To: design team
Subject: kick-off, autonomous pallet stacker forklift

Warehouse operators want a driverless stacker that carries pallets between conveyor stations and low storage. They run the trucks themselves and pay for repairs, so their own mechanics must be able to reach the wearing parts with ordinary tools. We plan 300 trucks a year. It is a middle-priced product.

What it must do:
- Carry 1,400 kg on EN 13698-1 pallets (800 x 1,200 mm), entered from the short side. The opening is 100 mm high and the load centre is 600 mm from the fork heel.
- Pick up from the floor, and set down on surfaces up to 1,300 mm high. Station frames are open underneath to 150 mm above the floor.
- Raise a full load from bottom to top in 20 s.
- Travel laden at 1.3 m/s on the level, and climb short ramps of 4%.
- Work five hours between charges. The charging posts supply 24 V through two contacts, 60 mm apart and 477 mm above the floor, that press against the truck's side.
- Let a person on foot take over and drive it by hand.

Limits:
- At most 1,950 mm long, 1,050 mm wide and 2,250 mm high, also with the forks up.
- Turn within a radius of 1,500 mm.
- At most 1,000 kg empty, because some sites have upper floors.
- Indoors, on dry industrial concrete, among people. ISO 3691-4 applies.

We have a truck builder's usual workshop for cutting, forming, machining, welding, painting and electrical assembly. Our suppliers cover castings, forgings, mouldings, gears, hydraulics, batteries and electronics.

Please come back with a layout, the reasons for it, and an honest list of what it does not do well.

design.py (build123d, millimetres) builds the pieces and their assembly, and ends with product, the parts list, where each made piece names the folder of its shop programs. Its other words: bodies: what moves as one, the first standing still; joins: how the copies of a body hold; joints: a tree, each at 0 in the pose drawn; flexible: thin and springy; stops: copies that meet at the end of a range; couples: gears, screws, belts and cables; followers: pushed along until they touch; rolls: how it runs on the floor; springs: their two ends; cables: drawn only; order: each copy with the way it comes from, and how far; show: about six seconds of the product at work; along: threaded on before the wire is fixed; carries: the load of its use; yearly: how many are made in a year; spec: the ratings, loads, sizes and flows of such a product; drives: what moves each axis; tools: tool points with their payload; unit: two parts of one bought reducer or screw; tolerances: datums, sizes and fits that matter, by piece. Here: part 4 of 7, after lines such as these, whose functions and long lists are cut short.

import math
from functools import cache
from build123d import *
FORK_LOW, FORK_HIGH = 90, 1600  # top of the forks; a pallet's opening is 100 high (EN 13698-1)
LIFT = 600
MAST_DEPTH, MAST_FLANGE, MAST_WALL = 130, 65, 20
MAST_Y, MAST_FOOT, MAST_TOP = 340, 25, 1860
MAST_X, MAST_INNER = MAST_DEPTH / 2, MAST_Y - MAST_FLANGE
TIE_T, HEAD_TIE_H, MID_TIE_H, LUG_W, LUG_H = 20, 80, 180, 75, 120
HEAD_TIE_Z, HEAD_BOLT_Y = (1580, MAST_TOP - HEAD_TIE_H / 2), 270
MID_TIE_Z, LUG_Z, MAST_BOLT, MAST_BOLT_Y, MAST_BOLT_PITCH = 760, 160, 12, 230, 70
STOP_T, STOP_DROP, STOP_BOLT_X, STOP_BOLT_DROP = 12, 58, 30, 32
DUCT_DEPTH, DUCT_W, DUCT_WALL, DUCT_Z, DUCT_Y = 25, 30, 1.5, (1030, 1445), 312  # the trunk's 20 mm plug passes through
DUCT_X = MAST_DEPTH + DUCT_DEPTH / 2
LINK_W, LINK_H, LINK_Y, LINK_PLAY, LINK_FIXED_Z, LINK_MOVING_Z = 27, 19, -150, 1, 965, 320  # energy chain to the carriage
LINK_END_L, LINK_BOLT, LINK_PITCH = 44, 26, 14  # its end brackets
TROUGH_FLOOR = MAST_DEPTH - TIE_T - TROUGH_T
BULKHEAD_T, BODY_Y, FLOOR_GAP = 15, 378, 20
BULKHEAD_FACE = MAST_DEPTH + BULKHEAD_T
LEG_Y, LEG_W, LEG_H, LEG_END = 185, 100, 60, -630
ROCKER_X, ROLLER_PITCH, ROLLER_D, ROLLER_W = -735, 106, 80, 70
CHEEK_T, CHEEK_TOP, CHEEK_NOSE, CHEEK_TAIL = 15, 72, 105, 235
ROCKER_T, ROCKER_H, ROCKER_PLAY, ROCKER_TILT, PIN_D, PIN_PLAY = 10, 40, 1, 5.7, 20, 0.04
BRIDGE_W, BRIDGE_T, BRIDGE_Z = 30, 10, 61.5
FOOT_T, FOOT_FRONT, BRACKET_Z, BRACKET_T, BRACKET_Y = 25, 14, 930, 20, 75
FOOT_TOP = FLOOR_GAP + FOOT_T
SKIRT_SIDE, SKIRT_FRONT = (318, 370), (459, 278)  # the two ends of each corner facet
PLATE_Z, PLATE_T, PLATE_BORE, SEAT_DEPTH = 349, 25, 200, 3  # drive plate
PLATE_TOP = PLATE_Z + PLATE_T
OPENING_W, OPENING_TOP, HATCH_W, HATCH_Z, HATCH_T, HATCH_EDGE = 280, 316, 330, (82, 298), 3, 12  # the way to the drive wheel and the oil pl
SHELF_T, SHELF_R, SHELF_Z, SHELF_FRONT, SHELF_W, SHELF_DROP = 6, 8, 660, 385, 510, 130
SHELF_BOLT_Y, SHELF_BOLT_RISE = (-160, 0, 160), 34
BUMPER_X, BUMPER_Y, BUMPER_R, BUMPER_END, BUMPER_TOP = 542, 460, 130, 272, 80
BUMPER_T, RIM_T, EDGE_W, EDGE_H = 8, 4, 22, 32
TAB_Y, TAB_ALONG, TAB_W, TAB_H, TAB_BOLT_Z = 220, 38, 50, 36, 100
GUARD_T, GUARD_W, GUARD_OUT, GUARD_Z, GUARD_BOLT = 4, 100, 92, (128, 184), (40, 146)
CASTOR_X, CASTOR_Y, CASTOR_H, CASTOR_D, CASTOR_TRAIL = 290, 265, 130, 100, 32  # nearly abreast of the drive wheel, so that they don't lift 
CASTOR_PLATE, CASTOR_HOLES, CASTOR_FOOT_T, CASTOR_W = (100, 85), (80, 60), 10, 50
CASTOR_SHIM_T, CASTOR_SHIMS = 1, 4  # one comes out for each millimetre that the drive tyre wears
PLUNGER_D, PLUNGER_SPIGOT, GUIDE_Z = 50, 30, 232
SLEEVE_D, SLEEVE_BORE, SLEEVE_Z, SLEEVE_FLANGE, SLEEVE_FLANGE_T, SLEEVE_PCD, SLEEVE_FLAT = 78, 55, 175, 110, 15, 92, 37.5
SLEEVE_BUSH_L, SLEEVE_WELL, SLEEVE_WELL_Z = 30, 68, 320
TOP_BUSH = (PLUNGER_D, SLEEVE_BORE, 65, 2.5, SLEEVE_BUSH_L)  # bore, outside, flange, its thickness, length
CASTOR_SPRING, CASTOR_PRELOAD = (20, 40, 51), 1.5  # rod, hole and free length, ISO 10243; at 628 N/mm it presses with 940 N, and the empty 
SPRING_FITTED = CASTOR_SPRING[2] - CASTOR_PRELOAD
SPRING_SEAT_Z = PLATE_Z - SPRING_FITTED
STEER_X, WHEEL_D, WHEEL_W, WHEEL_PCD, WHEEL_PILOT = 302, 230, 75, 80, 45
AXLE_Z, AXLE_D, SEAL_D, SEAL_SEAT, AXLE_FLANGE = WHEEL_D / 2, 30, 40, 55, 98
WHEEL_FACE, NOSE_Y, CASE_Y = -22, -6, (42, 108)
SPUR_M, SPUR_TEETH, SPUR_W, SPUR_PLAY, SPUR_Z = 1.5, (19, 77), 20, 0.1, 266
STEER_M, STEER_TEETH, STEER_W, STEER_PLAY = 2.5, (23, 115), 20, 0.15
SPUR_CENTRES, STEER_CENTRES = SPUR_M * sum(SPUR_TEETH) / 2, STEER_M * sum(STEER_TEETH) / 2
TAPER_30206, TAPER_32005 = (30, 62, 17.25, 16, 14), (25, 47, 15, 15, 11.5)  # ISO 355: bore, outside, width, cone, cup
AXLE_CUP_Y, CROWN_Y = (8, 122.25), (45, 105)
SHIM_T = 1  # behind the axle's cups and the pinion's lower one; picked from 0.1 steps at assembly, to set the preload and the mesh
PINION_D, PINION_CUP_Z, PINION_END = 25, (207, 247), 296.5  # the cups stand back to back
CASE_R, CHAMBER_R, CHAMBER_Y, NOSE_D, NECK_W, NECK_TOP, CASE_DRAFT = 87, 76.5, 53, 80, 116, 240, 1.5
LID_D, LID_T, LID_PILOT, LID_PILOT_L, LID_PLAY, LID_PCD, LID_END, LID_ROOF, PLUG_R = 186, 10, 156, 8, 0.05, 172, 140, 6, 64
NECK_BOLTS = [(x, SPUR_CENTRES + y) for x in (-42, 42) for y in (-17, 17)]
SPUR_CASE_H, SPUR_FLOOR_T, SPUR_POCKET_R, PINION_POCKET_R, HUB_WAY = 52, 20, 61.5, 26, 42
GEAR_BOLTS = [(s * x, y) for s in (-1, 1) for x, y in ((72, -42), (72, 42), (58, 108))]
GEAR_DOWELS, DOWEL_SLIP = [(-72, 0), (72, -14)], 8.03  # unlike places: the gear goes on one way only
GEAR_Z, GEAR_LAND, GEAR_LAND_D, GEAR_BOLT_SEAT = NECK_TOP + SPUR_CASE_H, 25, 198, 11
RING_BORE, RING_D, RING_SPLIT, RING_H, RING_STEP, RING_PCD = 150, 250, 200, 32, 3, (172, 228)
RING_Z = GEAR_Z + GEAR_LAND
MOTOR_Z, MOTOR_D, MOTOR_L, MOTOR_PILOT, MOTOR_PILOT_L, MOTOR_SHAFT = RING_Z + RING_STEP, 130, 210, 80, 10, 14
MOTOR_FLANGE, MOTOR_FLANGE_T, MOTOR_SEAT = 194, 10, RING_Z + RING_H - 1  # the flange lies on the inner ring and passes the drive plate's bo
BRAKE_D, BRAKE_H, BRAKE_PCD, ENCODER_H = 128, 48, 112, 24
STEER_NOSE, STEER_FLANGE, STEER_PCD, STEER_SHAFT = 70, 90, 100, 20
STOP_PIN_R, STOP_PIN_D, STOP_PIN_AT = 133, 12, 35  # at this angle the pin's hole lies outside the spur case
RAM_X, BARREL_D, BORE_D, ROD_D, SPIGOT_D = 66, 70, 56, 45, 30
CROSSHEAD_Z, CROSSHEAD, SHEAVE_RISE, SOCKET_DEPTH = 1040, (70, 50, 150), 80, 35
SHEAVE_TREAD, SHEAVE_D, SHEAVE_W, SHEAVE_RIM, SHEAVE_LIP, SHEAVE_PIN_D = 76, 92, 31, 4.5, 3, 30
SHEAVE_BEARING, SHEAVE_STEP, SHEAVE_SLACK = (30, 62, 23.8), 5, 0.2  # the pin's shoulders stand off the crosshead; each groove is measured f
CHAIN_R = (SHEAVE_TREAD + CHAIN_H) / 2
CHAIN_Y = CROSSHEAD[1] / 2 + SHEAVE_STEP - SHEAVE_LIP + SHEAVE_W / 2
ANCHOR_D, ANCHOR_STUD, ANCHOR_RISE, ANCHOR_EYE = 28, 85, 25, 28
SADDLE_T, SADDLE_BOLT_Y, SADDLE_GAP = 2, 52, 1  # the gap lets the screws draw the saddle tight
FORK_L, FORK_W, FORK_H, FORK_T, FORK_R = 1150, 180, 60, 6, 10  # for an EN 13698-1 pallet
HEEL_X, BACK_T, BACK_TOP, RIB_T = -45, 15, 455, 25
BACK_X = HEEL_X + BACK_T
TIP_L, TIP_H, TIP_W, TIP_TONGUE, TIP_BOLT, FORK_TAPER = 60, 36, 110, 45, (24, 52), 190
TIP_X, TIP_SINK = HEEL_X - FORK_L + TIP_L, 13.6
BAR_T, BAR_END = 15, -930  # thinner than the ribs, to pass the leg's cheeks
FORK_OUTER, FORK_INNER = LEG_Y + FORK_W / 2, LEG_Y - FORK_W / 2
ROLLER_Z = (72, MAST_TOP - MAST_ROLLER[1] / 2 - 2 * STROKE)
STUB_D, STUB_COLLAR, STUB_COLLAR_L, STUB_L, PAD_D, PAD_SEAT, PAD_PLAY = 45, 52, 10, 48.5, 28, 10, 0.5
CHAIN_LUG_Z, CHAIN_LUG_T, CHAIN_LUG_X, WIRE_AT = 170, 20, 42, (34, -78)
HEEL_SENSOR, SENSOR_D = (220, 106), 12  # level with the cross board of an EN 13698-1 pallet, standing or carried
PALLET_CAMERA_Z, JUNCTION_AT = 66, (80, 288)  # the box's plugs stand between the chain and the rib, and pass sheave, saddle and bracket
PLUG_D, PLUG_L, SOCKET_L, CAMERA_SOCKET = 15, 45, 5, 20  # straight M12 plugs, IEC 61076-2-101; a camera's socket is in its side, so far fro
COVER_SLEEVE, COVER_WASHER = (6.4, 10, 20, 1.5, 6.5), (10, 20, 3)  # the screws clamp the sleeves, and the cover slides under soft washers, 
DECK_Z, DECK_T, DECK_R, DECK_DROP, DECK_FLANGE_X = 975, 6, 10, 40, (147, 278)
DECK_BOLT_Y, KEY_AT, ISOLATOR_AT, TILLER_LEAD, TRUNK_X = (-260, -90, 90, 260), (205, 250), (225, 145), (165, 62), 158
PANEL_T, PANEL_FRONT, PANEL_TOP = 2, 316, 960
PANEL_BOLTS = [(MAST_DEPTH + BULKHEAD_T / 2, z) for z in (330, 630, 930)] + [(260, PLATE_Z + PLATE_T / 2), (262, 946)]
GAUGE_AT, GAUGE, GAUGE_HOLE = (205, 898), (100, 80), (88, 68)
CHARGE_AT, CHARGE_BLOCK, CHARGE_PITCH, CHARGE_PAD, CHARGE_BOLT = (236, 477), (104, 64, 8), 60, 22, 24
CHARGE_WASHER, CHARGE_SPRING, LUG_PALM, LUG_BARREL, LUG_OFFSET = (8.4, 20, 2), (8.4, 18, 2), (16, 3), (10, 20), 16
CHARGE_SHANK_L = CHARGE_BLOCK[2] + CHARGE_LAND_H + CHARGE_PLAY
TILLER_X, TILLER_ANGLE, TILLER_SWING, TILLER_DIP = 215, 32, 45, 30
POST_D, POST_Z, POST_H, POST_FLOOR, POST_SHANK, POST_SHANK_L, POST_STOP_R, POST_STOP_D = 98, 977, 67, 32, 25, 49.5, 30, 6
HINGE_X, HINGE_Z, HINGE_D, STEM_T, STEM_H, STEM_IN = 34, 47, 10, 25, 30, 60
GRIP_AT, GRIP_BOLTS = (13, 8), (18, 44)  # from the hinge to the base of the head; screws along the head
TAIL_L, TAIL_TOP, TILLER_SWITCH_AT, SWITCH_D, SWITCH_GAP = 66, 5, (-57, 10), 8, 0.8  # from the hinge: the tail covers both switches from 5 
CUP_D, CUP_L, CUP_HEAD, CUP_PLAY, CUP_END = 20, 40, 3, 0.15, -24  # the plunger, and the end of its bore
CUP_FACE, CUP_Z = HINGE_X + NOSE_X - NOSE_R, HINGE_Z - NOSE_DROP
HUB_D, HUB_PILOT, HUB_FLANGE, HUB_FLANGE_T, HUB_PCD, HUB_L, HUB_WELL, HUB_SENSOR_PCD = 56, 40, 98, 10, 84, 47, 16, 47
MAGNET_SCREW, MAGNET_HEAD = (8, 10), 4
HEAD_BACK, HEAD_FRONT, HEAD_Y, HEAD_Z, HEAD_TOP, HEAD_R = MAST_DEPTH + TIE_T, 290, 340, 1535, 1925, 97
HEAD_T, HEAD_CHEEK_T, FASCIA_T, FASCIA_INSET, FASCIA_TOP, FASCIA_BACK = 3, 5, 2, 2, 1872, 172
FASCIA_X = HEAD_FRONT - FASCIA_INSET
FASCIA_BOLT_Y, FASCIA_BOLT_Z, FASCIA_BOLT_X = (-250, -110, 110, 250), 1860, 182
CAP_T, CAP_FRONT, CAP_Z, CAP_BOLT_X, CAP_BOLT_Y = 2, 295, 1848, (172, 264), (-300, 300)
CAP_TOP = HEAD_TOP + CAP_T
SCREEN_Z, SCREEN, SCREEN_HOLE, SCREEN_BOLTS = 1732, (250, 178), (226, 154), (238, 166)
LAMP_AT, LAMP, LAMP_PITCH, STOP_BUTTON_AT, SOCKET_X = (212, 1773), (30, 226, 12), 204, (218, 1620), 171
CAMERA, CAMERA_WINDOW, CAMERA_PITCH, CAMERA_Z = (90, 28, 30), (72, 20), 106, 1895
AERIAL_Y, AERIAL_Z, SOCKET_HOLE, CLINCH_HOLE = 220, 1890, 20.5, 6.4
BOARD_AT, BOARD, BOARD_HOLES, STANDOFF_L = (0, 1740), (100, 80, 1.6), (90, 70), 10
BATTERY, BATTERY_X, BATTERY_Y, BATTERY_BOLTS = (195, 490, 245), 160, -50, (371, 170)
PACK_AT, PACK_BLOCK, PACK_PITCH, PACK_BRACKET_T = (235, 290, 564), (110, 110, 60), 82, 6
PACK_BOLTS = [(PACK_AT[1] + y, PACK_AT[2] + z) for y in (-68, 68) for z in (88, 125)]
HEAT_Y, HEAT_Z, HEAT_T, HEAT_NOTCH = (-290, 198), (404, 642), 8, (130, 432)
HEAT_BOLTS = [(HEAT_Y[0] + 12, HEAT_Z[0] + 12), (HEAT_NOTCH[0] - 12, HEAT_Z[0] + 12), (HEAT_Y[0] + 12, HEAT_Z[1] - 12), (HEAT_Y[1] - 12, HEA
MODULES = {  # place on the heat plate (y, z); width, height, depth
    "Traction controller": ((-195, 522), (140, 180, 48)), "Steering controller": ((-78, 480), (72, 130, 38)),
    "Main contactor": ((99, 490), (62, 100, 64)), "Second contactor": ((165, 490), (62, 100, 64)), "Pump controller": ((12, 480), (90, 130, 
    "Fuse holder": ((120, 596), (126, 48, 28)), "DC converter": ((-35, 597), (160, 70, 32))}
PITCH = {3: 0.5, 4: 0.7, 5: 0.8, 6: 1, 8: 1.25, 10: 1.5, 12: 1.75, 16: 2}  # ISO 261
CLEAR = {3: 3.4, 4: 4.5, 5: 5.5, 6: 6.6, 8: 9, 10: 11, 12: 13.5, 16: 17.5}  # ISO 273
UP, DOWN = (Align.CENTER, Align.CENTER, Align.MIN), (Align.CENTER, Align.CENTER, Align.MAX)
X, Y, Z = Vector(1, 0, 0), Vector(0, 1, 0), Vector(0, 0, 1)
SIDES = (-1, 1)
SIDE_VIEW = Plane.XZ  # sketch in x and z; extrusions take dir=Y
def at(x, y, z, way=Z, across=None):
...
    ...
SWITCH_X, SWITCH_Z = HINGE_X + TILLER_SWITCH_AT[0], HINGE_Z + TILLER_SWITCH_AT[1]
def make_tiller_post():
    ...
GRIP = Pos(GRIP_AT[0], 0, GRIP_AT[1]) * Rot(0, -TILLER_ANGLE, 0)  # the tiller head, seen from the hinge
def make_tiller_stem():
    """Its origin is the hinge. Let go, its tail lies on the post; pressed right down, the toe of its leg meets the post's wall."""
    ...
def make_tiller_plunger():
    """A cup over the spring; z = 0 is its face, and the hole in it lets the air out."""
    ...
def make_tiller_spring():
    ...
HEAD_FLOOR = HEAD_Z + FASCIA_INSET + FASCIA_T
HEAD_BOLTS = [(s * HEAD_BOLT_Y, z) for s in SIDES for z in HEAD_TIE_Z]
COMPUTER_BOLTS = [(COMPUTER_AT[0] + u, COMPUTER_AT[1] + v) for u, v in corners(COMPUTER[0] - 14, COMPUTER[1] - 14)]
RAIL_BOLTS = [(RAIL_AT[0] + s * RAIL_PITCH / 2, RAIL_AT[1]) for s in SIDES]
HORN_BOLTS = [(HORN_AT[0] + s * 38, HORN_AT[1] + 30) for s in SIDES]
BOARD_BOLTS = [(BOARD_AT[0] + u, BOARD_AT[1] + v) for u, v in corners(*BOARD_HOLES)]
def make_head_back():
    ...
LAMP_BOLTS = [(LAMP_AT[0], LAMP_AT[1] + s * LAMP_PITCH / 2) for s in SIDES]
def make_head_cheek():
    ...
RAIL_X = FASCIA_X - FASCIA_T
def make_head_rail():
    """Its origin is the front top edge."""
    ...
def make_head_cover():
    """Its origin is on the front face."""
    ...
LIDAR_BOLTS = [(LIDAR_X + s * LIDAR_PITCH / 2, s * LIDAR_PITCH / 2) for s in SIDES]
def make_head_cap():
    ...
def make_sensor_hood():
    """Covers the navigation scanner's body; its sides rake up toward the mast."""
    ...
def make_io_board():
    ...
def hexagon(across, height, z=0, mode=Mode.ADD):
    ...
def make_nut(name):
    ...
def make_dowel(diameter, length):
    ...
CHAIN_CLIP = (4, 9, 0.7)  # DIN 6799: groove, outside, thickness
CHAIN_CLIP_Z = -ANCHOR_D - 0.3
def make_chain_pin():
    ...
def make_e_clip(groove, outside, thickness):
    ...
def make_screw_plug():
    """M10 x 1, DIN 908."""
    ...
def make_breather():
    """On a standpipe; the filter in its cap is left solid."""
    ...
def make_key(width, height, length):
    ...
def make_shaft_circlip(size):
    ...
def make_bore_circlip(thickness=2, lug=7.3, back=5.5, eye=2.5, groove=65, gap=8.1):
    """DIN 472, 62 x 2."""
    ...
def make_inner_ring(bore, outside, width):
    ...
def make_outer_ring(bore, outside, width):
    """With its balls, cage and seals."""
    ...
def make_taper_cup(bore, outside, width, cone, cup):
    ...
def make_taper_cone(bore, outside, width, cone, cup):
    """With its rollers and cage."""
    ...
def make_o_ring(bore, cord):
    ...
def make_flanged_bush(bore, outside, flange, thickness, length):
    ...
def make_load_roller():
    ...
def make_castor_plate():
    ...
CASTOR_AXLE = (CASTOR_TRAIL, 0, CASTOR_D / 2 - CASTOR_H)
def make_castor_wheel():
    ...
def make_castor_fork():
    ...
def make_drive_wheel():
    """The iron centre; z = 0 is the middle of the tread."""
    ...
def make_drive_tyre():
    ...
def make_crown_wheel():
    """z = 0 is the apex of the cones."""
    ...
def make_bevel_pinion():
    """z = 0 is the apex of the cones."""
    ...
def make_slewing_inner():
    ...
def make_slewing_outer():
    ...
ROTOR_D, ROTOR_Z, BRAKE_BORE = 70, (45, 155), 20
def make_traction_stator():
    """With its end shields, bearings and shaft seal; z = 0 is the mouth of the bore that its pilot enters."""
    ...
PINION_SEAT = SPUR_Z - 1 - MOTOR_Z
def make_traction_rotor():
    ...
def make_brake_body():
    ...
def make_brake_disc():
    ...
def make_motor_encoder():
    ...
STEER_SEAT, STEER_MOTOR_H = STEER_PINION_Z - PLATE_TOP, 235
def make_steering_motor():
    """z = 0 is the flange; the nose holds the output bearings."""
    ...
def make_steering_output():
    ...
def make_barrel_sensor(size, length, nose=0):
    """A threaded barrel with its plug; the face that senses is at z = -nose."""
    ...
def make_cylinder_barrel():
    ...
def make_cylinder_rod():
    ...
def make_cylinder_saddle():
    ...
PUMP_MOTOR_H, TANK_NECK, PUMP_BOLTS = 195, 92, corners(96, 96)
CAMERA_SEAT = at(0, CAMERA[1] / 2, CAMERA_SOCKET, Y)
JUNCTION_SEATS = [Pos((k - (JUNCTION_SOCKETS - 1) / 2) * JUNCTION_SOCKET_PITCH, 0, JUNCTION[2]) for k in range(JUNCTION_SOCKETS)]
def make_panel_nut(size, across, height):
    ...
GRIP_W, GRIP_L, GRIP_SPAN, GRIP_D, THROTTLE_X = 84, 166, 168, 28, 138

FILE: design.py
def make_throttle():
    """A thumb wing that sits round the grip."""
    with BuildPart() as part:
        extrude(outline(SIDE_VIEW, [(-34, -8, 8), (-4, -30, 22), (34, -14, 16), (38, 36, 10), (0, 30, 30), (-40, 34, 8)]), amount=20, both=True)
        Cylinder(GRIP_D / 2, 40, rotation=(90, 0, 0), mode=Mode.SUBTRACT)
    return part.part


def make_tiller_button():
    with BuildPart() as part:
        with BuildSketch():
            RectangleRounded(22, 40, 5)
        extrude(amount=4)
    return part.part


def make_angle_sensor():
    with BuildPart() as part:
        revolve(turned((0, 0), (HUB_D, 0), (HUB_D, 4), (36, 4), (36, 12, 1), (0, 12)), Axis.Z)
        with Locations(circle_of(HUB_SENSOR_PCD, 2, 90)):
            Cylinder(CLEAR[4] / 2, 4, align=UP, mode=Mode.SUBTRACT)
    return part.part


def make_magnet_screw():
    """The magnet lies in its head."""
    size, length = MAGNET_SCREW
    with BuildPart() as part:
        revolve(turned((0, -length), (size, -length, 0.6), (size, 0), (0, 0)), Axis.Z)
        hexagon(13, MAGNET_HEAD)
    return part.part


# ---------------------------------------------------------------- where the copies stand

HERE = Location()
DRIVE, CARRIAGE, RAM = Pos(STEER_X, 0, 0), Pos(0, 0, LIFT), Pos(RAM_X, 0, LIFT / 2)
AXLE = DRIVE * at(0, 0, AXLE_Z, Y)  # z along the wheel's axle
CASE = AXLE * Rot(0, 0, 180)
KEYED = Rot(0, 0, 90)  # keys and first teeth point to +y
PINION = DRIVE * Pos(0, SPUR_CENTRES) * KEYED
MOTOR, BRAKE = DRIVE * Pos(0, 0, MOTOR_Z), DRIVE * Pos(0, 0, MOTOR_Z + MOTOR_L)
STEER_MOTOR = DRIVE * Pos(*STEER_MOTOR_AT, PLATE_TOP)
STEER_MESH = (math.floor(0.75 * STEER_TEETH[1]) + 0.5) * 360 / STEER_TEETH[1] - 270  # the gear's nearest gap
STEER_OUT = STEER_MOTOR * Rot(0, 0, 90 - STEER_MESH * STEER_TEETH[1] / STEER_TEETH[0])
ROCKERS = [Pos(ROCKER_X, s * LEG_Y, ROLLER_D / 2) for s in SIDES]
ROLLERS = [r * at(s * ROLLER_PITCH / 2, 0, 0, Y, s * X) for r in ROCKERS for s in SIDES]  # x points to the rocker's near end
CASTORS = [Pos(CASTOR_X, s * CASTOR_Y) for s in SIDES]
UPRIGHTS = [Pos(MAST_X, s * MAST_Y) * Rot(0, 0, 90 + 90 * s) for s in SIDES]
STUBS = [CARRIAGE * at(MAST_X, s * STUB_Y, z, s * Y) for s in SIDES for z in ROLLER_Z]
SHEAVES = [RAM * at(0, 0, CROSSHEAD_Z + SHEAVE_RISE, s * Y) for s in SIDES]
ANCHOR_SEATS = [Pos(RAM_X + CHAIN_R, s * CHAIN_Y, BRACKET_Z) for s in SIDES] + [CARRIAGE * Pos(RAM_X - CHAIN_R, s * CHAIN_Y, CHAIN_LUG_Z) for s in SIDES]
ANCHORS = [seat * Pos(0, 0, BRACKET_T + ANCHOR_RISE) for seat in ANCHOR_SEATS]
FORKS = [CARRIAGE * Pos(TIP_X, s * LEG_Y, FORK_LOW) for s in SIDES]

HUB, POST = Pos(TILLER_X, 0, DECK_Z - DECK_T), Pos(TILLER_X, 0, POST_Z)
STEM = POST * Pos(HINGE_X, 0, HINGE_Z)
TILLER_HEAD = STEM * GRIP
TILLER_CUP = POST * at(CUP_FACE, 0, CUP_Z, X)
PACK, BATTERY_SEAT = Pos(*PACK_AT), Pos(BATTERY_X, BATTERY_Y, SHELF_Z)
HEAT_FACE, HEAD_FACE, CHEEK_FACE, PANEL_FACE = BULKHEAD_FACE + HEAT_T, HEAD_BACK + HEAD_T, HEAD_Y + HEAD_CHEEK_T, BODY_Y + PANEL_T
STOP_BUTTONS = [at(STOP_BUTTON_AT[0], s * CHEEK_FACE, STOP_BUTTON_AT[1], s * Y) for s in SIDES]
KEY_SWITCH, GAUGE_SEAT = Pos(*KEY_AT, DECK_Z), at(GAUGE_AT[0], -PANEL_FACE, GAUGE_AT[1], -Y)
SCREEN_SEAT, BOARD_SEAT = at(FASCIA_X, 0, SCREEN_Z, X), at(HEAD_FACE + STANDOFF_L, *BOARD_AT, X)
CAMERAS = [at(RAIL_X - HEAD_T, 0, CAMERA_Z, -X), CARRIAGE * at(BACK_X, 0, PALLET_CAMERA_Z, X)]
FORK_BOX = CARRIAGE * at(BACK_X, *JUNCTION_AT, X, Z)
PLUGS = [FORK_BOX * seat for seat in JUNCTION_SEATS] + [camera * CAMERA_SEAT for camera in CAMERAS[::-1]]
CHAIN_ENDS = [at(TROUGH_FLOOR, LINK_Y, LINK_FIXED_Z, -X, Z), CARRIAGE * at(BACK_X, LINK_Y, LINK_MOVING_Z, X, Z)]
GRIP_SLOPE = math.degrees(math.atan2(42 - 32, GRIP_L - 60))

MADE = {  # name: (function, material, finish, places)
    "Bulkhead": (make_bulkhead, "S355", "black", [Pos(MAST_DEPTH, 0, 0)]),
    "Leg": (make_leg, "S355", "black", [Pos(LEG_END, s * LEG_Y, FLOOR_GAP + LEG_H / 2) for s in SIDES]),
    "Leg cheek": (make_leg_cheek, "S355", "black", [r * Pos(0, s * (LEG_W + CHEEK_T) / 2) for r in ROCKERS for s in SIDES]),
    "Leg bridge": (make_leg_bridge, "S235", "black", [Pos(ROCKER_X, s * LEG_Y, BRIDGE_Z) for s in SIDES]),
    "Leg gusset": (make_leg_gusset, "S355", "black", [Pos(0, s * LEG_Y) for s in SIDES]),
    "Foot plate": (make_foot_plate, "S355", "black", [Pos(0, 0, FLOOR_GAP)]),
    "Cylinder bracket": (make_cylinder_bracket, "S355", "black", [Pos(RAM_X, 0, BRACKET_Z)]),
    "Skirt": (make_skirt, "S235", "black", [HERE]),
    "Service hatch": (make_service_hatch, "S235", "black", [Pos(SKIRT_FRONT[0], 0, 0)]),
    "Drive plate": (make_drive_plate, "S355", "black", [DRIVE * Pos(0, 0, PLATE_Z)]),
    "Battery shelf": (make_battery_shelf, "S235", "black", [Pos(BULKHEAD_FACE, BATTERY_Y, SHELF_Z)]),
    "Rocker plate": (make_rocker_plate, "S355", "zinc", [r * at(0, s * (ROCKER_HALF - ROCKER_T), 0, s * Y) for r in ROCKERS for s in SIDES]),
    "Roller axle": (make_roller_axle, "C45", "blackened", ROLLERS),
    "Rocker pin": (make_rocker_pin, "42CrMo4", "blackened", [r * at(0, 0, 0, Y) for r in ROCKERS]),
    "Castor sleeve": (make_castor_sleeve, "S355", "zinc", [c * Pos(0, 0, SLEEVE_Z) for c in CASTORS]),
    "Castor plunger": (make_castor_plunger, "S355", "zinc", [c * Pos(0, 0, PLUNGER_Z) for c in CASTORS]),
    "Castor foot": (make_castor_foot, "S235", "zinc", [c * Pos(0, 0, CASTOR_FOOT_Z) for c in CASTORS]),
    "Castor shim": (make_castor_shim, "DC01", "zinc", [c * Pos(0, 0, CASTOR_H + k * CASTOR_SHIM_T) for c in CASTORS for k in range(CASTOR_SHIMS)]),
    "Bevel case": (make_bevel_case, "iron", "grey", [CASE]),
    "Case lid": (make_case_lid, "iron", "grey", [CASE * Pos(0, 0, CASE_Y[1])]),
    "Drive axle": (make_drive_axle, "42CrMo4", "bright", [AXLE]),
    "Axle spacer": (make_axle_spacer, "S355", "bright", [AXLE * Pos(0, 0, AXLE_CUP_Y[0] + TAPER_30206[2])]),
    "Pinion spacer": (make_pinion_spacer, "S355", "bright", [PINION * Pos(0, 0, PINION_CUP_Z[0])]),
    "Cup spacer": (make_cup_spacer, "S355", "bright", [PINION * Pos(0, 0, PINION_CUP_Z[0] + SHIM_T)]),
    "Spur case": (make_spur_case, "iron", "grey", [DRIVE * Pos(0, 0, NECK_TOP)]),
    "Spur wheel": (make_spur_wheel, "16MnCr5", "bright", [PINION * Pos(0, 0, SPUR_Z)]),
    "Motor pinion": (make_motor_pinion, "16MnCr5", "bright", [MOTOR * KEYED * Pos(0, 0, PINION_SEAT)]),
    "Steering gear": (make_steering_gear, "C45", "blackened", [DRIVE * Pos(0, 0, GEAR_Z)]),
    "Steering pinion": (make_steering_pinion, "16MnCr5", "bright", [STEER_OUT * Pos(0, 0, STEER_SEAT)]),
    "Mast upright": (make_mast_upright, "S355", "black", [u * Pos(0, 0, MAST_FOOT) for u in UPRIGHTS]),
    "Head tie": (make_head_tie, "S355", "black", [Pos(MAST_DEPTH, 0, z) for z in HEAD_TIE_Z]),
    "Middle tie": (make_middle_tie, "S355", "black", [Pos(MAST_DEPTH - TIE_T, 0, MID_TIE_Z)]),
    "Mast lug": (make_mast_lug, "S355", "black", [Pos(MAST_DEPTH - TIE_T / 2, s * MAST_INNER, LUG_Z) * Rot(0, 0, 90 + 90 * s) for s in SIDES]),
    "Cable duct": (make_cable_duct, "S235", "black", [Pos(DUCT_X, s * DUCT_Y, DUCT_Z[0]) for s in SIDES]),
    "Cable trough": (make_cable_trough, "S235", "black", [Pos(MAST_DEPTH - TIE_T, LINK_Y, 0)]),
    "Top stop": (make_top_stop, "S355", "dark grey", [u * Pos(0, -STOP_T, MAST_TOP + STOP_T) * Rot(0, 180, 0) for u in UPRIGHTS]),
    "Crosshead": (make_crosshead, "S355", "black", [RAM * Pos(0, 0, CROSSHEAD_Z)]),
    "Sheave pin": (make_sheave_pin, "42CrMo4", "bright", SHEAVES[1:]),
    "Sheave": (make_sheave, "42CrMo4", "blackened", [s * Pos(0, 0, SHEAVE_SEAT - SHEAVE_LIP) for s in SHEAVES]),
    "Chain anchor": (make_chain_anchor, "42CrMo4", "blackened", ANCHORS),
    "Fork": (make_fork, "S355", "black", FORKS),
    "Fork bar": (make_fork_bar, "S355", "black", [CARRIAGE * Pos(0, s * LEG_Y + t * (FORK_W / 2 - FORK_T - BAR_T / 2)) for s in SIDES for t in SIDES]),
    "Outer rib": (make_outer_rib, "S355", "black", [CARRIAGE * Pos(0, s * (STUB_Y - RIB_T / 2)) for s in SIDES]),
    "Inner rib": (make_inner_rib, "S355", "black", [CARRIAGE * Pos(0, s * (FORK_INNER + FORK_T + RIB_T / 2)) for s in SIDES]),
    "Carriage plate": (make_carriage_plate, "S355", "black", [CARRIAGE * Pos(HEEL_X, 0, 0)]),
    "Chain lug": (make_chain_lug, "S355", "black", [CARRIAGE * Pos(0, 0, CHAIN_LUG_Z)]),
    "Roller stub": (make_roller_stub, "S355", "black", STUBS),
    "Thrust pad": (make_thrust_pad, "acetal", "white plastic", [s * Pos(0, 0, STUB_L - PAD_SEAT) for s in STUBS]),
    "Fork tip": (make_fork_tip, "6061", "dark grey", FORKS),
    "Bumper plate": (make_bumper_plate, "S235", "dark grey", [Pos(0, 0, BUMPER_TOP)]),
    "Bumper rim": (make_bumper_rim, "S235", "dark grey", [Pos(0, 0, BUMPER_TOP - EDGE_H)]),
    "Bumper tab": (make_bumper_tab, "S235", "dark grey", [tab * Pos(0, 0, BUMPER_TOP) for tab in TABS]),
    "Scanner guard": (make_scanner_guard, "S235", "black", FACETS),
    "Body cover": (make_body_cover, "ABS", "white plastic", [HERE]),
    "Top deck": (make_top_deck, "S355", "black", [Pos(0, 0, DECK_Z)]),
    "Side panel": (make_side_panel, "DC01", "black", [Pos(0, PANEL_FACE, 0)]),
    "Charging panel": (make_charging_panel, "DC01", "black", [Pos(0, -BODY_Y, 0)]),
    "Contact block": (make_contact_block, "phenolic", "black plastic", [at(CHARGE_AT[0], -PANEL_FACE, CHARGE_AT[1], -Y)]),
    "Charging contact": (make_charging_contact, "copper", "silver", [at(x, -PANEL_FACE - CHARGE_BLOCK[2], z, -Y) for x, z in CHARGE_PADS]),
    "Heat plate": (make_heat_plate, "5052", "aluminium", [Pos(BULKHEAD_FACE, 0, 0)]),
    "Pack bracket": (make_pack_bracket, "S235", "black", [Pos(BULKHEAD_FACE, *PACK_AT[1:])]),
    "Tiller hub": (make_tiller_hub, "6061", "aluminium", [HUB]),
    "Tiller post": (make_tiller_post, "S355", "blackened", [POST]),
    "Tiller stem": (make_tiller_stem, "S355", "blackened", [STEM]),
    "Tiller plunger": (make_tiller_plunger, "brass", "brass", [TILLER_CUP]),
    "Tiller spring": (make_tiller_spring, "spring", "blackened", [POST * at(CUP_END, 0, CUP_Z, X)]),
    "Head back": (make_head_back, "S235", "black", [Pos(HEAD_BACK, 0, 0)]),
    "Head cheek": (make_head_cheek, "S235", "black", [Pos(0, s * (HEAD_Y + HEAD_CHEEK_T / 2)) for s in SIDES]),
    "Head rail": (make_head_rail, "S235", "black", [Pos(RAIL_X, 0, HEAD_TOP)]),
    "Head cover": (make_head_cover, "5052", "white", [Pos(FASCIA_X, 0, 0)]),
    "Head cap": (make_head_cap, "DC01", "black", [Pos(0, 0, CAP_TOP)]),
    "Sensor hood": (make_sensor_hood, "DC01", "black", [Pos(0, 0, CAP_TOP)]),
    "IO board": (make_io_board, "FR4", "green", [BOARD_SEAT]),
}
GRADES = {"S235": "mild steel S235", "S355": "structural steel S355", "DC01": "steel DC01", "C45": "steel C45", "42CrMo4": "alloy steel 42CrMo4", "16MnCr5": "case-hardening steel 16MnCr5", "iron": "ductile iron",
          "spring": "spring steel", "6061": "aluminium 6061-T6", "5052": "aluminium 5052-H32", "acetal": "acetal (POM)", "phenolic": "phenolic laminate", "brass": "brass C360"}
FINISHES = {"black": "black paint", "white": "white paint", "grey": "grey paint", "dark grey": "dark grey paint", "zinc": "zinc steel", "blackened": "blackened steel", "bright": "steel"}

SCREWS = {  # name: (standard, thread, length, places)
    "Mast bolt, thread lock": ("ISO4017", MAST_BOLT, 35, [at(MAST_DEPTH - TIE_T, y, z, -X) for y, z in MAST_BOLTS]),
    "Plate bolt, thread lock": ("ISO4017", 12, 35, [at(MAST_DEPTH, y, z, -X) for y, z in PLATE_BOLTS]),
    "Hatch screw": ("ISO7380", 6, 10, [at(SKIRT_FRONT[0] + HATCH_T, y, z, X) for y, z in HATCH_BOLTS]),
    "Chain end screw": ("ISO7380", 4, 8, [end * Pos(LINK_BOLT, s * LINK_PITCH / 2, 3) for end in CHAIN_ENDS for s in SIDES]),
    "Stop bolt, thread lock": ("ISO4017", 10, 25, [u * at(s * STOP_BOLT_X, -STOP_T, MAST_TOP - STOP_BOLT_DROP, -Y) for u in UPRIGHTS for s in SIDES]),
    "Rocker set screw, thread lock": ("ISO4026", 8, 20, [r * Pos(0, s * (LEG_W + CHEEK_T) / 2, (PIN_D - PIN_PLAY) / 2 + 20) for r in ROCKERS for s in SIDES]),
    "Roller set screw, thread lock": ("ISO4026", *ROLLER_SCREW, [r * at(PIN_D / 2 - ROLLER_SCREW_SEAT + ROLLER_SCREW[1], 0, s * (ROCKER_HALF - ROCKER_T / 2), X) for r in ROLLERS for s in SIDES]),
    "Castor bolt, thread lock": ("ISO4017", 8, 20, [c * at(x, y, CASTOR_H - 5, -Z) for c in CASTORS for x, y in corners(*CASTOR_HOLES)]),
    "Guide screw, thread lock": ("ISO4762", 10, 16, [c * at(SLEEVE_FLAT, 0, GUIDE_Z, X) for c in CASTORS]),
    "Sleeve screw": ("ISO4762", 10, 40, [c * Pos(x, y, PLATE_TOP) for c in CASTORS for x, y in circle_of(SLEEVE_PCD, 4, 45)]),
    "Wheel bolt": ("ISO4017", 10, 22, [AXLE * at(x, y, WHEEL_FACE - 10, -Z) for x, y in circle_of(WHEEL_PCD, 5)]),
    "Axle bolt, thread lock": ("ISO4017", 10, 25, [AXLE * Pos(0, 0, AXLE_END + 4.5)]),
    "Lid screw": ("ISO4762", 6, 20, [CASE * Pos(x, y, CASE_Y[1] + LID_T) for x, y in LID_BOLTS]),
    "Neck screw, thread lock": ("ISO4762", 10, 25, [DRIVE * Pos(x, y, NECK_TOP + SPUR_FLOOR_T - 10) for x, y in NECK_BOLTS]),
    "Pinion screw, thread lock": ("ISO4017", 10, 25, [PINION * Pos(0, 0, PINION_END + 3.5)]),
    "Motor screw, thread lock": ("ISO4762", 8, 55, [DRIVE * Pos(x, y, MOTOR_SEAT + MOTOR_FLANGE_T) for x, y in MOTOR_BOLTS]),
    "Gear screw": ("ISO4762", 8, 25, [DRIVE * Pos(x, y, GEAR_Z + GEAR_BOLT_SEAT) for x, y in GEAR_BOLTS]),
    "Inner ring screw": ("ISO4762", 8, 35, [DRIVE * Pos(x, y, RING_Z + RING_H - 10) for x, y in RING_BOLTS]),
    "Outer ring screw": ("ISO4762", 10, 40, [DRIVE * Pos(x, y, PLATE_TOP) for x, y in circle_of(RING_PCD[1], 8, 22.5)]),
    "Brake screw": ("ISO4762", 6, 60, [BRAKE * Pos(x, y, BRAKE_H) for x, y in circle_of(BRAKE_PCD, 3, 60)]),
    "Encoder screw": ("ISO4762", 4, 10, [BRAKE * Pos(x, y, BRAKE_H + 3) for x, y in circle_of(74, 2, 90)]),
    "Steering motor screw": ("ISO4762", 8, 25, [STEER_MOTOR * Pos(x, y, 10) for x, y in circle_of(STEER_PCD, 4, 45)]),
    "Saddle screw, thread lock": ("ISO7380", 6, 12, [at(RAM_X - SADDLE_T, s * SADDLE_BOLT_Y, BRACKET_Z + BRACKET_T / 2, -X) for s in SIDES]),
    "Crosshead set screw, thread lock": ("ISO4026", 8, 20, [RAM * at(SPIGOT_D / 2 - 0.05 + 20, 0, CROSSHEAD_Z + SOCKET_DEPTH / 2, X)]),
    "Tip screw": ("ISO10642", 6, 16, [f * Pos(TIP_BOLT[0], s * TIP_BOLT[1], -0.08) for f in FORKS for s in SIDES]),
    "Pallet camera screw": ("ISO4762", 5, 16, [CAMERAS[1] * Pos(s * CAMERA_PITCH / 2, 0, 5) for s in SIDES]),
    "Junction screw": ("ISO4762", 5, 12, [CARRIAGE * at(BACK_X + 4, y, z, X) for y, z in JUNCTION_BOLTS] + [at(BULKHEAD_FACE + 4, y, z, X) for y, z in BODY_BOX_BOLTS]),
    "Height encoder screw": ("ISO4762", 5, 12, [Pos(x, y, FOOT_TOP + 4) for x, y in HEIGHT_ENCODER_BOLTS]),
    "Module screw": ("ISO4762", 5, 12, [at(HEAT_FACE + 6, y + u, z + v, X) for name, ((y, z), _) in MODULES.items() for u, v in module_bolts(name)]),
    "Heat plate screw": ("ISO4762", 8, 20, [at(HEAT_FACE, y, z, X) for y, z in HEAT_BOLTS]),
    "Pack bolt, thread lock": ("ISO4017", 10, 22, [PACK * at(-PACK_BLOCK[0] / 2 - PACK_BRACKET_T, s * PACK_PITCH / 2, 18, -X) for s in SIDES]),
    "Pump motor screw": ("ISO4762", 6, 20, [PACK * Pos(x, y, PACK_BLOCK[2] + 10) for x, y in PUMP_BOLTS]),
    "Pack bracket screw, thread lock": ("ISO4762", 8, 20, [at(BULKHEAD_FACE + PACK_BRACKET_T, y, z, X) for y, z in PACK_BOLTS]),
    "Shelf bolt, thread lock": ("ISO4017", 10, 20, [at(BULKHEAD_FACE + SHELF_T, BATTERY_Y + y, SHELF_Z + SHELF_BOLT_RISE, X) for y in SHELF_BOLT_Y]),
    "Battery bolt, thread lock": ("ISO4017", 6, 10, [Pos(BATTERY_BOLTS[0], BATTERY_Y + s * BATTERY_BOLTS[1], SHELF_Z + 4) for s in SIDES]),
    "Bumper bolt": ("ISO4017", 8, 20, [tab * at(BUMPER_T, 0, TAB_BOLT_Z, X) for tab in TABS]),
    "Scanner screw": ("ISO4762", 5, 16, [s * at(x, y, -BUMPER_T, -Z) for s in SCANNERS for x, y in SCANNER_BOLTS]),
    "Guard screw": ("ISO7380", 6, 12, [f * at(GUARD_T, s * GUARD_BOLT[0] / 2, GUARD_BOLT[1], X) for f in FACETS for s in SIDES]),
    "Deck screw": ("ISO7380", 6, 16, [Pos(MAST_DEPTH + BULKHEAD_T / 2, y, DECK_Z) for y in DECK_BOLT_Y]),
    "Hub screw, thread lock": ("ISO7380", 6, 16, [Pos(x, y, DECK_Z) for x, y in HUB_BOLTS]),
    "Angle sensor screw": ("ISO4762", 4, 10, [HUB * at(x, y, -HUB_L - 4, -Z) for x, y in circle_of(HUB_SENSOR_PCD, 2, 90)]),
    "Tiller head screw": ("ISO4762", 8, 20, [TILLER_HEAD * at(x, 0, -STEM_H / 2 - 8, -Z) for x in GRIP_BOLTS]),
    "Cover screw": ("ISO7380", 6, 16, [sleeve * Pos(0, 0, COVER_SLEEVE[3]) for sleeve in COVER_SLEEVES]),
    "Panel screw": ("ISO7380", 6, 10, [at(x, s * PANEL_FACE, z, s * Y) for s in SIDES for x, z in PANEL_BOLTS]),
    "Contact block screw": ("ISO7380", 5, 16, [at(x, -PANEL_FACE - CHARGE_BLOCK[2], z, -Y) for x, z in CHARGE_BOLTS]),
    "Head bolt, thread lock": ("ISO4017", 10, 22, [at(HEAD_FACE, y, z, X) for y, z in HEAD_BOLTS]),
    "Computer screw": ("ISO7380", 5, 10, [at(HEAD_FACE + 4, y, z, X) for y, z in COMPUTER_BOLTS + HORN_BOLTS]),
    "Rail screw": ("ISO7380", 5, 6, [at(HEAD_FACE + 1, y, z, X) for y, z in RAIL_BOLTS]),
    "Board screw": ("ISO4762", 3, 6, [at(HEAD_FACE + STANDOFF_L + BOARD[2], y, z, X) for y, z in BOARD_BOLTS]),
    "Head camera screw": ("ISO7380", 5, 10, [CAMERAS[0] * Pos(s * CAMERA_PITCH / 2, 0, 5) for s in SIDES]),
    "Lamp screw": ("ISO4762", 4, 12, [at(x, s * (CHEEK_FACE + 7), z, s * Y) for s in SIDES for x, z in LAMP_BOLTS]),
    "Screen screw": ("ISO7380", 4, 8, [SCREEN_SEAT * at(x, y, -FASCIA_T, -Z) for x, y in corners(*SCREEN_BOLTS)]),
    "Head cover screw": ("ISO7380", 5, 8, [at(FASCIA_X, y, FASCIA_BOLT_Z, X) for y in FASCIA_BOLT_Y] + [at(FASCIA_BOLT_X, y, HEAD_Z + FASCIA_INSET, -Z) for y in FASCIA_BOLT_Y]),
    "Navigation scanner screw": ("ISO7380", 5, 8, [at(x, y, HEAD_TOP, -Z) for x, y in LIDAR_BOLTS]),
    "Cap screw": ("ISO7380", 5, 8, [Pos(x, y, CAP_TOP) for x in CAP_BOLT_X for y in CAP_BOLT_Y]),
}


def tapped(size, depth, places, pitch=None):
    """The tapped holes of a bought unit."""
    return [{"male": False, "d": size, "pitch": pitch or PITCH[size], "from": spot(p), "to": spot(p * Pos(0, 0, -depth))} for p in places]


def threaded(size, pitch, z0, z1, male=True):
    return [{"male": male, "d": size, "pitch": pitch, "from": [0, 0, z0], "to": [0, 0, z1]}]


def sockets(seats):
    """The M12 threads that plugs screw on to."""
    return [{"male": True, "d": 12, "pitch": 1, "from": spot(seat), "to": spot(seat, z=SOCKET_L)} for seat in seats]


def spot(place, x=0, y=0, z=0):
    return [round(v, 3) for v in (place * Pos(x, y, z)).position]


def unit(bought, material, finish, grams, threads=None):
    return {"bought": bought, "material": material, "finish": finish, "grams": grams, **({"threads": threads} if threads else {})}


def steel(bought, grams, threads=None, finish="steel"):
    return unit(bought, "steel", finish, grams, threads)


def circlip(bought, grams):
    return unit(bought, "spring steel", "blackened spring steel", grams)


def plastic(bought, colour, grams, threads=None):
    return unit(bought, "PA6-GF30", colour + " plastic", grams, threads)


CASTOR = "swivel castor, top plate 100 x 85, 100 x 50 polyurethane, 450 kg rolling, 900 kg standing"
BEVEL_SET = "spiral bevel reducer set 9:48, module 3, face 24, case-hardened and lapped"
SLEWING_RING = "four-point contact slewing ring bearing 150 x 250 x 35, sealed, static 240 kN"
TRACTION_MOTOR = "AC traction motor 24 V 1.5 kW, 5.5 N m at 2600 rpm, 18 N m peak"
TRACTION_BRAKE = "spring-applied brake 16 N m, 24 V, bore 20, 128 x 48"
STEERING_MOTOR = "servo gear motor 24 V 400 W, planetary gearbox 50:1, 58 N m, with absolute encoder"
CYLINDER = "single-acting hydraulic cylinder 56/45 x 755, 160 bar, with hose-burst valve"
POWER_PACK = "hydraulic power pack 24 V 2.2 kW, 7.5 l/min, 150 bar relief, 4 l tank, proportional lowering valve, normally closed holding valve 24 V 20 W, pressure transmitter"
FLOOR_SCANNER = "safety laser scanner 24 V 4 W, 270 degrees, four field sets picked by two pairs of inputs"
TILLER_UNIT = "tiller head 24 V with throttles, belly button, horn, lift and lower buttons, CAN"
STOP_BUTTON = "emergency stop button 22 mm, 40 mm head, twist release, 2 NC"
KEY_UNIT, SCREEN_UNIT, GAUGE_UNIT = "key selector switch 22 mm, off, automatic, manual", "touch screen 10 inch 24 V 8 W, Ethernet", "battery gauge 24 V, CAN, snap-in"
DRIVE_WHEEL = "polyurethane drive wheel 230 x 75, pilot 45, five holes on 80, 1200 kg"
MAST_BEARING, PINION_BEARING = "mast roller bearing 40 x 89.6 x 44, crowned, cylindrical rollers, static 120 kN", "taper roller bearing 32005, 25 x 47 x 15"
BATTERY_UNIT = "LiFePO4 battery 24 V 210 Ah with BMS, thermistor, 300 A fuse, keyed isolator, 350 A plug, fused 20 A auxiliary output, and switched and fused 100 A charge port"
AXLE_BEARINGS = [AXLE * Pos(0, 0, AXLE_CUP_Y[0]), AXLE * at(0, 0, AXLE_CUP_Y[1], -Z)]
PINION_BEARINGS = [PINION * at(0, 0, PINION_CUP_Z[0], -Z), PINION * Pos(0, 0, PINION_CUP_Z[1])]

ROLLER_BEARINGS = [r * at(0, 0, s * (ROLLER_W / 2 - ROLLER_BEARING[2]), s * Z) for r in ROLLERS for s in SIDES]
CASTOR_TOPS = [c * Pos(0, 0, CASTOR_H) for c in CASTORS]
MAST_ROLLERS, SHEAVE_BEARINGS = [s * Pos(0, 0, STUB_COLLAR_L) for s in STUBS], [s * Pos(0, 0, SHEAVE_SEAT) for s in SHEAVES]
CHAIN_PINS = [a * at(0, ANCHOR_D / 2, ANCHOR_EYE, Y) for a in ANCHORS]
TRUNK_SOCKETS = [at(SOCKET_X, s * DUCT_Y, HEAD_FLOOR, -Z) for s in SIDES]
AERIALS = [at(HEAD_BACK, s * AERIAL_Y, AERIAL_Z, -X) for s in SIDES]
HOME_Z = GEAR_Z + 43
HEEL_SENSORS = [CARRIAGE * at(HEEL_X + 1, s * HEEL_SENSOR[0], HEEL_SENSOR[1], X) for s in SIDES]
CHARGE_SEATS = [at(x, CHARGE_SHANK_L - PANEL_FACE - CHARGE_BLOCK[2], z, Y, way) for (x, z), way in zip(CHARGE_PADS, (-Z, -Z))]
CHARGE_LUGS = [seat * Pos(0, 0, CHARGE_WASHER[2]) for seat in CHARGE_SEATS]
STEM_SWITCHES = [POST * at(SWITCH_X, s * (STEM_T / 2 + SWITCH_GAP), SWITCH_Z, s * Y) for s in SIDES]
CONTACTOR_UNIT = ("contactor 24 V 350 A, breaks 1500 A, with mirror contact and coil suppressor", 900)
MODULE_NAMES = {"Traction controller": ("AC motor controller 24 V 250 A with precharge, CAN", 1700), "Steering controller": ("servo drive 24 V 40 A with precharge and safe position, CANopen Safety", 450),
                "Main contactor": CONTACTOR_UNIT, "Second contactor": CONTACTOR_UNIT, "Pump controller": ("DC pump controller 24 V 200 A with precharge and valve output, CAN", 1000),
                "Fuse holder": ("fuse holder with 250, 200 and 40 A fuses on one bar", 320), "DC converter": ("isolated DC converter 24 V to 24 V 300 W, cooled through its base, fused", 700)}
RAIL_NAMES = {"Ethernet switch": ("Ethernet switch, 8 ports with 24 V power over Ethernet, rail clip", "grey", 260),
              "Safety PLC": ("safety PLC 24 V with speed and direction monitor, CANopen Safety, twenty inputs and four outputs of 2 A, rail clip", "yellow", 380),
              "Safety output module": ("safety output module 24 V, eight outputs of 2 A, plugs into the PLC's side, rail clip", "yellow", 150)}

BOUGHT = {  # name: (function, what is bought, places)
    "Load roller": (make_load_roller, unit("polyurethane load roller 80 x 70, steel hub for 6204 bearings, 600 kg", "polyurethane on steel", "#b0452a plastic", 950), ROLLERS),
    "Roller bearing inner ring": (lambda: make_inner_ring(*ROLLER_BEARING), {"bought": "BEARING 6204"}, ROLLER_BEARINGS),
    "Roller bearing outer ring": (lambda: make_outer_ring(*ROLLER_BEARING), {"bought": "BEARING 6204"}, ROLLER_BEARINGS),
    "Roller shim": (lambda: ring(PIN_D + 0.1, 28, ROCKER_HALF - ROCKER_T - ROLLER_W / 2), steel("spacer ring 20 x 28 x 4", 9), [b * Pos(0, 0, ROLLER_BEARING[2]) for b in ROLLER_BEARINGS]),
    "Roller spacer": (lambda: ring(PIN_D + 0.1, 26, ROLLER_W - 2 * ROLLER_BEARING[2]), steel("spacer tube 20 x 26 x 42", 70), [r * Pos(0, 0, ROLLER_BEARING[2] - ROLLER_W / 2) for r in ROLLERS]),
    "Rocker bush": (lambda: ring(PIN_D, 23, ROCKER_T), unit("wrapped bush 20 x 23 x 10, PTFE-lined", "bronze", "bronze", 7), MADE["Rocker plate"][3]),
    "Castor plate": (make_castor_plate, steel(CASTOR, 600, finish="zinc steel"), CASTOR_TOPS),
    "Castor fork": (make_castor_fork, steel(CASTOR, 650, finish="zinc steel"), CASTOR_TOPS),
    "Castor wheel": (make_castor_wheel, unit(CASTOR, "polyurethane on iron", "#b0452a plastic", 1150), [c * at(*CASTOR_AXLE, Y) for c in CASTOR_TOPS]),
    "Castor spring": (lambda: ring(*CASTOR_SPRING[:2], SPRING_FITTED), unit("die spring ISO 10243, 40 x 51 free length, extra heavy, 628 N/mm", "spring steel", "yellow paint", 230), [c * Pos(0, 0, SPRING_SEAT_Z) for c in CASTORS]),
    "Plunger bush": (lambda: ring(PLUNGER_D, SLEEVE_BORE, SLEEVE_BUSH_L), unit("wrapped bush 50 x 55 x 30, PTFE-lined", "bronze", "bronze", 95), [c * Pos(0, 0, SLEEVE_Z) for c in CASTORS]),
    "Plunger top bush": (lambda: make_flanged_bush(*TOP_BUSH), unit("flanged wrapped bush 50 x 55 x 30, PTFE-lined", "bronze", "bronze", 115), [c * Pos(0, 0, SLEEVE_WELL_Z) for c in CASTORS]),
    "Plunger circlip": (lambda: make_shaft_circlip(PLUNGER_D), circlip("shaft circlip DIN 471 50 x 2, groove 47 x 2.15", 10), [c * Pos(0, 0, PLUNGER_Z + PLUNGER_CLIP) for c in CASTORS]),
    "Drive wheel": (make_drive_wheel, unit(DRIVE_WHEEL, "cast iron", "dark grey paint", 4900), [AXLE]),
    "Drive tyre": (make_drive_tyre, unit(DRIVE_WHEEL, "polyurethane", "#b0452a plastic", 1100), [AXLE]),
    "Axle seal": (lambda: ring(SEAL_D, SEAL_SEAT, 7, 0.5), unit("shaft seal 40 x 55 x 7, NBR, ISO 6194", "rubber NBR", "black rubber", 15), [AXLE * Pos(0, 0, NOSE_Y + 1.5)]),
    "Axle bearing cup": (lambda: make_taper_cup(*TAPER_30206), steel("taper roller bearing 30206, 30 x 62 x 17.25", 76), AXLE_BEARINGS),
    "Axle bearing cone": (lambda: make_taper_cone(*TAPER_30206), steel("taper roller bearing 30206, 30 x 62 x 17.25", 154), AXLE_BEARINGS),
    "Pinion bearing cup": (lambda: make_taper_cup(*TAPER_32005), steel(PINION_BEARING, 36), PINION_BEARINGS),
    "Pinion bearing cone": (lambda: make_taper_cone(*TAPER_32005), steel(PINION_BEARING, 79), PINION_BEARINGS),
    "Axle shim": (lambda: ring(50.06, 61.85, SHIM_T), steel("shim ring 50 x 62 x 1, steel, DIN 988", 8), [b * Pos(0, 0, -SHIM_T) for b in AXLE_BEARINGS]),
    "Pinion shim": (lambda: ring(37.06, 46.85, SHIM_T), steel("shim ring 37 x 47 x 1, steel, DIN 988", 5), [PINION_BEARINGS[0] * Pos(0, 0, -SHIM_T)]),
    "Crown wheel": (make_crown_wheel, steel(BEVEL_SET, 1900), [AXLE * Pos(0, 0, SPUR_CENTRES)]),
    "Bevel pinion": (make_bevel_pinion, steel(BEVEL_SET, 490, tapped(10, 24, [Pos(0, 0, PINION_END - AXLE_Z)])), [PINION * Pos(0, 0, AXLE_Z)]),
    "Crown key": (lambda: make_key(*CROWN_KEY), steel("parallel key DIN 6885 A 8 x 7 x 56", 24), [AXLE * Pos(AXLE_D / 2 - 4, 0, sum(CROWN_Y) / 2)]),
    "Pinion key": (lambda: make_key(*PINION_KEY), steel("parallel key DIN 6885 A 8 x 7 x 32", 13), [PINION * Pos(PINION_D / 2 - 4, 0, PINION_KEY_Z)]),
    "Motor key": (lambda: make_key(*MOTOR_KEY), steel("parallel key DIN 6885 A 5 x 5 x 18", 3), [MOTOR * KEYED * Pos(MOTOR_SHAFT / 2 - 3, 0, PINION_SEAT + SPUR_W / 2 + 1)]),
    "Hub key": (lambda: make_key(*STEER_KEY), steel("parallel key DIN 6885 A 6 x 6 x 22", 6), [BRAKE * KEYED * Pos(BRAKE_BORE / 2 - 3.5, 0, 12), STEER_OUT * Pos(STEER_SHAFT / 2 - 3.5, 0, STEER_SEAT + STEER_W / 2 + 2)]),
    "Axle washer": (lambda: ring(10.5, 38, 4), steel("shaft end washer 10.5 x 38 x 4", 33), [AXLE * Pos(0, 0, AXLE_END + 0.5)]),
    "Pinion washer": (lambda: ring(10.5, 32, 3), steel("shaft end washer 10.5 x 32 x 3", 17), [PINION * Pos(0, 0, PINION_END + 0.5)]),
    "Lid seal": (lambda: make_o_ring(*LID_O_RING), unit("O-ring 151 x 2.5, NBR", "rubber NBR", "black rubber", 3), [CASE * Pos(0, 0, CASE_Y[1] - 4)]),
    "Motor seal": (lambda: make_o_ring(*MOTOR_O_RING), unit("O-ring 75 x 2.5, NBR", "rubber NBR", "black rubber", 1.5), [MOTOR * Pos(0, 0, -5.5)]),
    "Oil plug": (make_screw_plug, steel("level screw plug M10 x 1 with captive seal", 7, threaded(10, 1, -8, 0)), [DRIVE * Pos(0, 0, NECK_TOP) * at(*FILLER_AT, X)]),
    "Breather": (make_breather, steel("gearbox breather with filter cap on a 58 mm standpipe, M8 x 1", 30, threaded(8, 1, -8, 0), "zinc steel"), [DRIVE * Pos(*BREATHER_AT, RING_Z)]),
    "Drain plug": (make_screw_plug, steel("magnetic screw plug M10 x 1 with captive seal", 7, threaded(10, 1, -8, 0)), [CASE * Pos(*DRAIN_AT, CASE_Y[1] + LID_T)]),
    "Gear dowel": (lambda: make_dowel(8, 20), {"bought": "ISO2338 8x20"}, [DRIVE * Pos(x, y, GEAR_Z - 11) for x, y in GEAR_DOWELS]),
    "Steering stop pin": (lambda: make_dowel(STOP_PIN_D, 40), steel("hardened dowel pin 12 m6 x 40, steel, ISO 8734", 35), [DRIVE * Pos(*STEER_PIN, GEAR_Z + 1)] + [DRIVE * Pos(x, y, PLATE_Z - 22) for x, y in STEER_STOPS]),
    "Slewing inner ring": (make_slewing_inner, steel(SLEWING_RING, 3500), [DRIVE * Pos(0, 0, RING_Z)]),
    "Slewing outer ring": (make_slewing_outer, steel(SLEWING_RING, 4100, tapped(10, RING_H, [Pos(x, y, RING_STEP + RING_H) for x, y in circle_of(RING_PCD[1], 8, 22.5)])), [DRIVE * Pos(0, 0, RING_Z)]),
    "Traction stator": (make_traction_stator, unit(TRACTION_MOTOR, "aluminium, iron and copper", "black paint", 9900, tapped(6, 16, [Pos(x, y, MOTOR_L) for x, y in circle_of(BRAKE_PCD, 3, 60)])), [MOTOR]),
    "Traction rotor": (make_traction_rotor, steel(TRACTION_MOTOR, 3600), [MOTOR * KEYED]),
    "Motor circlip": (lambda: make_shaft_circlip(MOTOR_SHAFT), circlip("shaft circlip DIN 471 14 x 1, groove 13.4 x 1.1", 0.65), [MOTOR * Pos(0, 0, PINION_SEAT - 1.05)]),
    "Brake body": (make_brake_body, steel(TRACTION_BRAKE, 2350, tapped(4, 10, [Pos(x, y, BRAKE_H) for x, y in circle_of(74, 2, 90)]), "zinc steel"), [BRAKE]),
    "Brake disc": (make_brake_disc, steel(TRACTION_BRAKE, 255), [BRAKE * KEYED]),
    "Traction encoder": (make_motor_encoder, plastic("two-channel safety encoder, 1024 lines, 24 V, bore 12", "black", 90), [BRAKE * Pos(0, 0, BRAKE_H)]),
    "Steering motor": (make_steering_motor, unit(STEERING_MOTOR, "aluminium, iron and copper", "black paint", 4600), [STEER_MOTOR]),
    "Steering output": (make_steering_output, steel(STEERING_MOTOR, 650), [STEER_OUT]),
    "Steering circlip": (lambda: make_shaft_circlip(STEER_SHAFT), circlip("shaft circlip DIN 471 20 x 1.2, groove 19 x 1.3", 1.3), [STEER_OUT * Pos(0, 0, STEER_SEAT - 1.25)]),
    "Steering home switch": (lambda: make_barrel_sensor(12, 50), unit("inductive home switch M12 x 1, 24 V", "brass", "nickel", 25, threaded(12, 1, 0, 50)), [DRIVE * Pos(*STEER_PIN, HOME_Z)]),
    "Home switch nut": (lambda: make_panel_nut(12, 17, 4), unit("panel nut M12 x 1", "brass", "nickel", 4, threaded(12, 1, 0, 4, False)), [DRIVE * Pos(*STEER_PIN, PLATE_TOP)]),
    "Cylinder barrel": (make_cylinder_barrel, steel(CYLINDER, 13000, finish="black paint"), [Pos(RAM_X, 0, 0)]),
    "Cylinder rod": (make_cylinder_rod, steel(CYLINDER, 12300, finish="chrome"), [RAM]),
    "Cylinder saddle": (make_cylinder_saddle, steel("pipe saddle clip for 70 mm, two holes", 55, finish="zinc steel"), [Pos(RAM_X, 0, BRACKET_Z)]),
    "Sheave bearing inner ring": (lambda: make_inner_ring(*SHEAVE_BEARING), steel("double-row ball bearing 3206-2RS, 30 x 62 x 23.8", 90), SHEAVE_BEARINGS),
    "Sheave bearing outer ring": (lambda: make_outer_ring(*SHEAVE_BEARING), steel("double-row ball bearing 3206-2RS, 30 x 62 x 23.8", 200), SHEAVE_BEARINGS),
    "Sheave bore circlip": (make_bore_circlip, circlip("bore circlip DIN 472 62 x 2, groove 65 x 2.15", 12), [b * Pos(0, 0, SHEAVE_BEARING[2] + 0.05) for b in SHEAVE_BEARINGS]),
    "Sheave pin circlip": (lambda: make_shaft_circlip(SHEAVE_PIN_D), circlip("shaft circlip DIN 471 30 x 1.5, groove 28.6 x 1.6", 3.2), [s * Pos(0, 0, SHEAVE_CLIP + 0.05) for s in SHEAVES]),
    "Chain pin": (make_chain_pin, steel("hardened anchor pin 5.08 for leaf chain LH0844, headed and grooved", 6), CHAIN_PINS),
    "Chain pin clip": (lambda: make_e_clip(*CHAIN_CLIP), {"bought": "DIN6799 4"}, [p * at(0, 0, CHAIN_CLIP_Z - 0.02, -Z) for p in CHAIN_PINS]),
    "Anchor nut": (lambda: make_nut("ISO4032 M16"), {"bought": "ISO4032 M16"}, [a * at(0, 0, 0, -Z) for a in ANCHOR_SEATS]),
    "Anchor lock nut": (lambda: make_nut("ISO4035 M16"), {"bought": "ISO4035 M16"}, [a * Pos(0, 0, BRACKET_T) for a in ANCHOR_SEATS]),
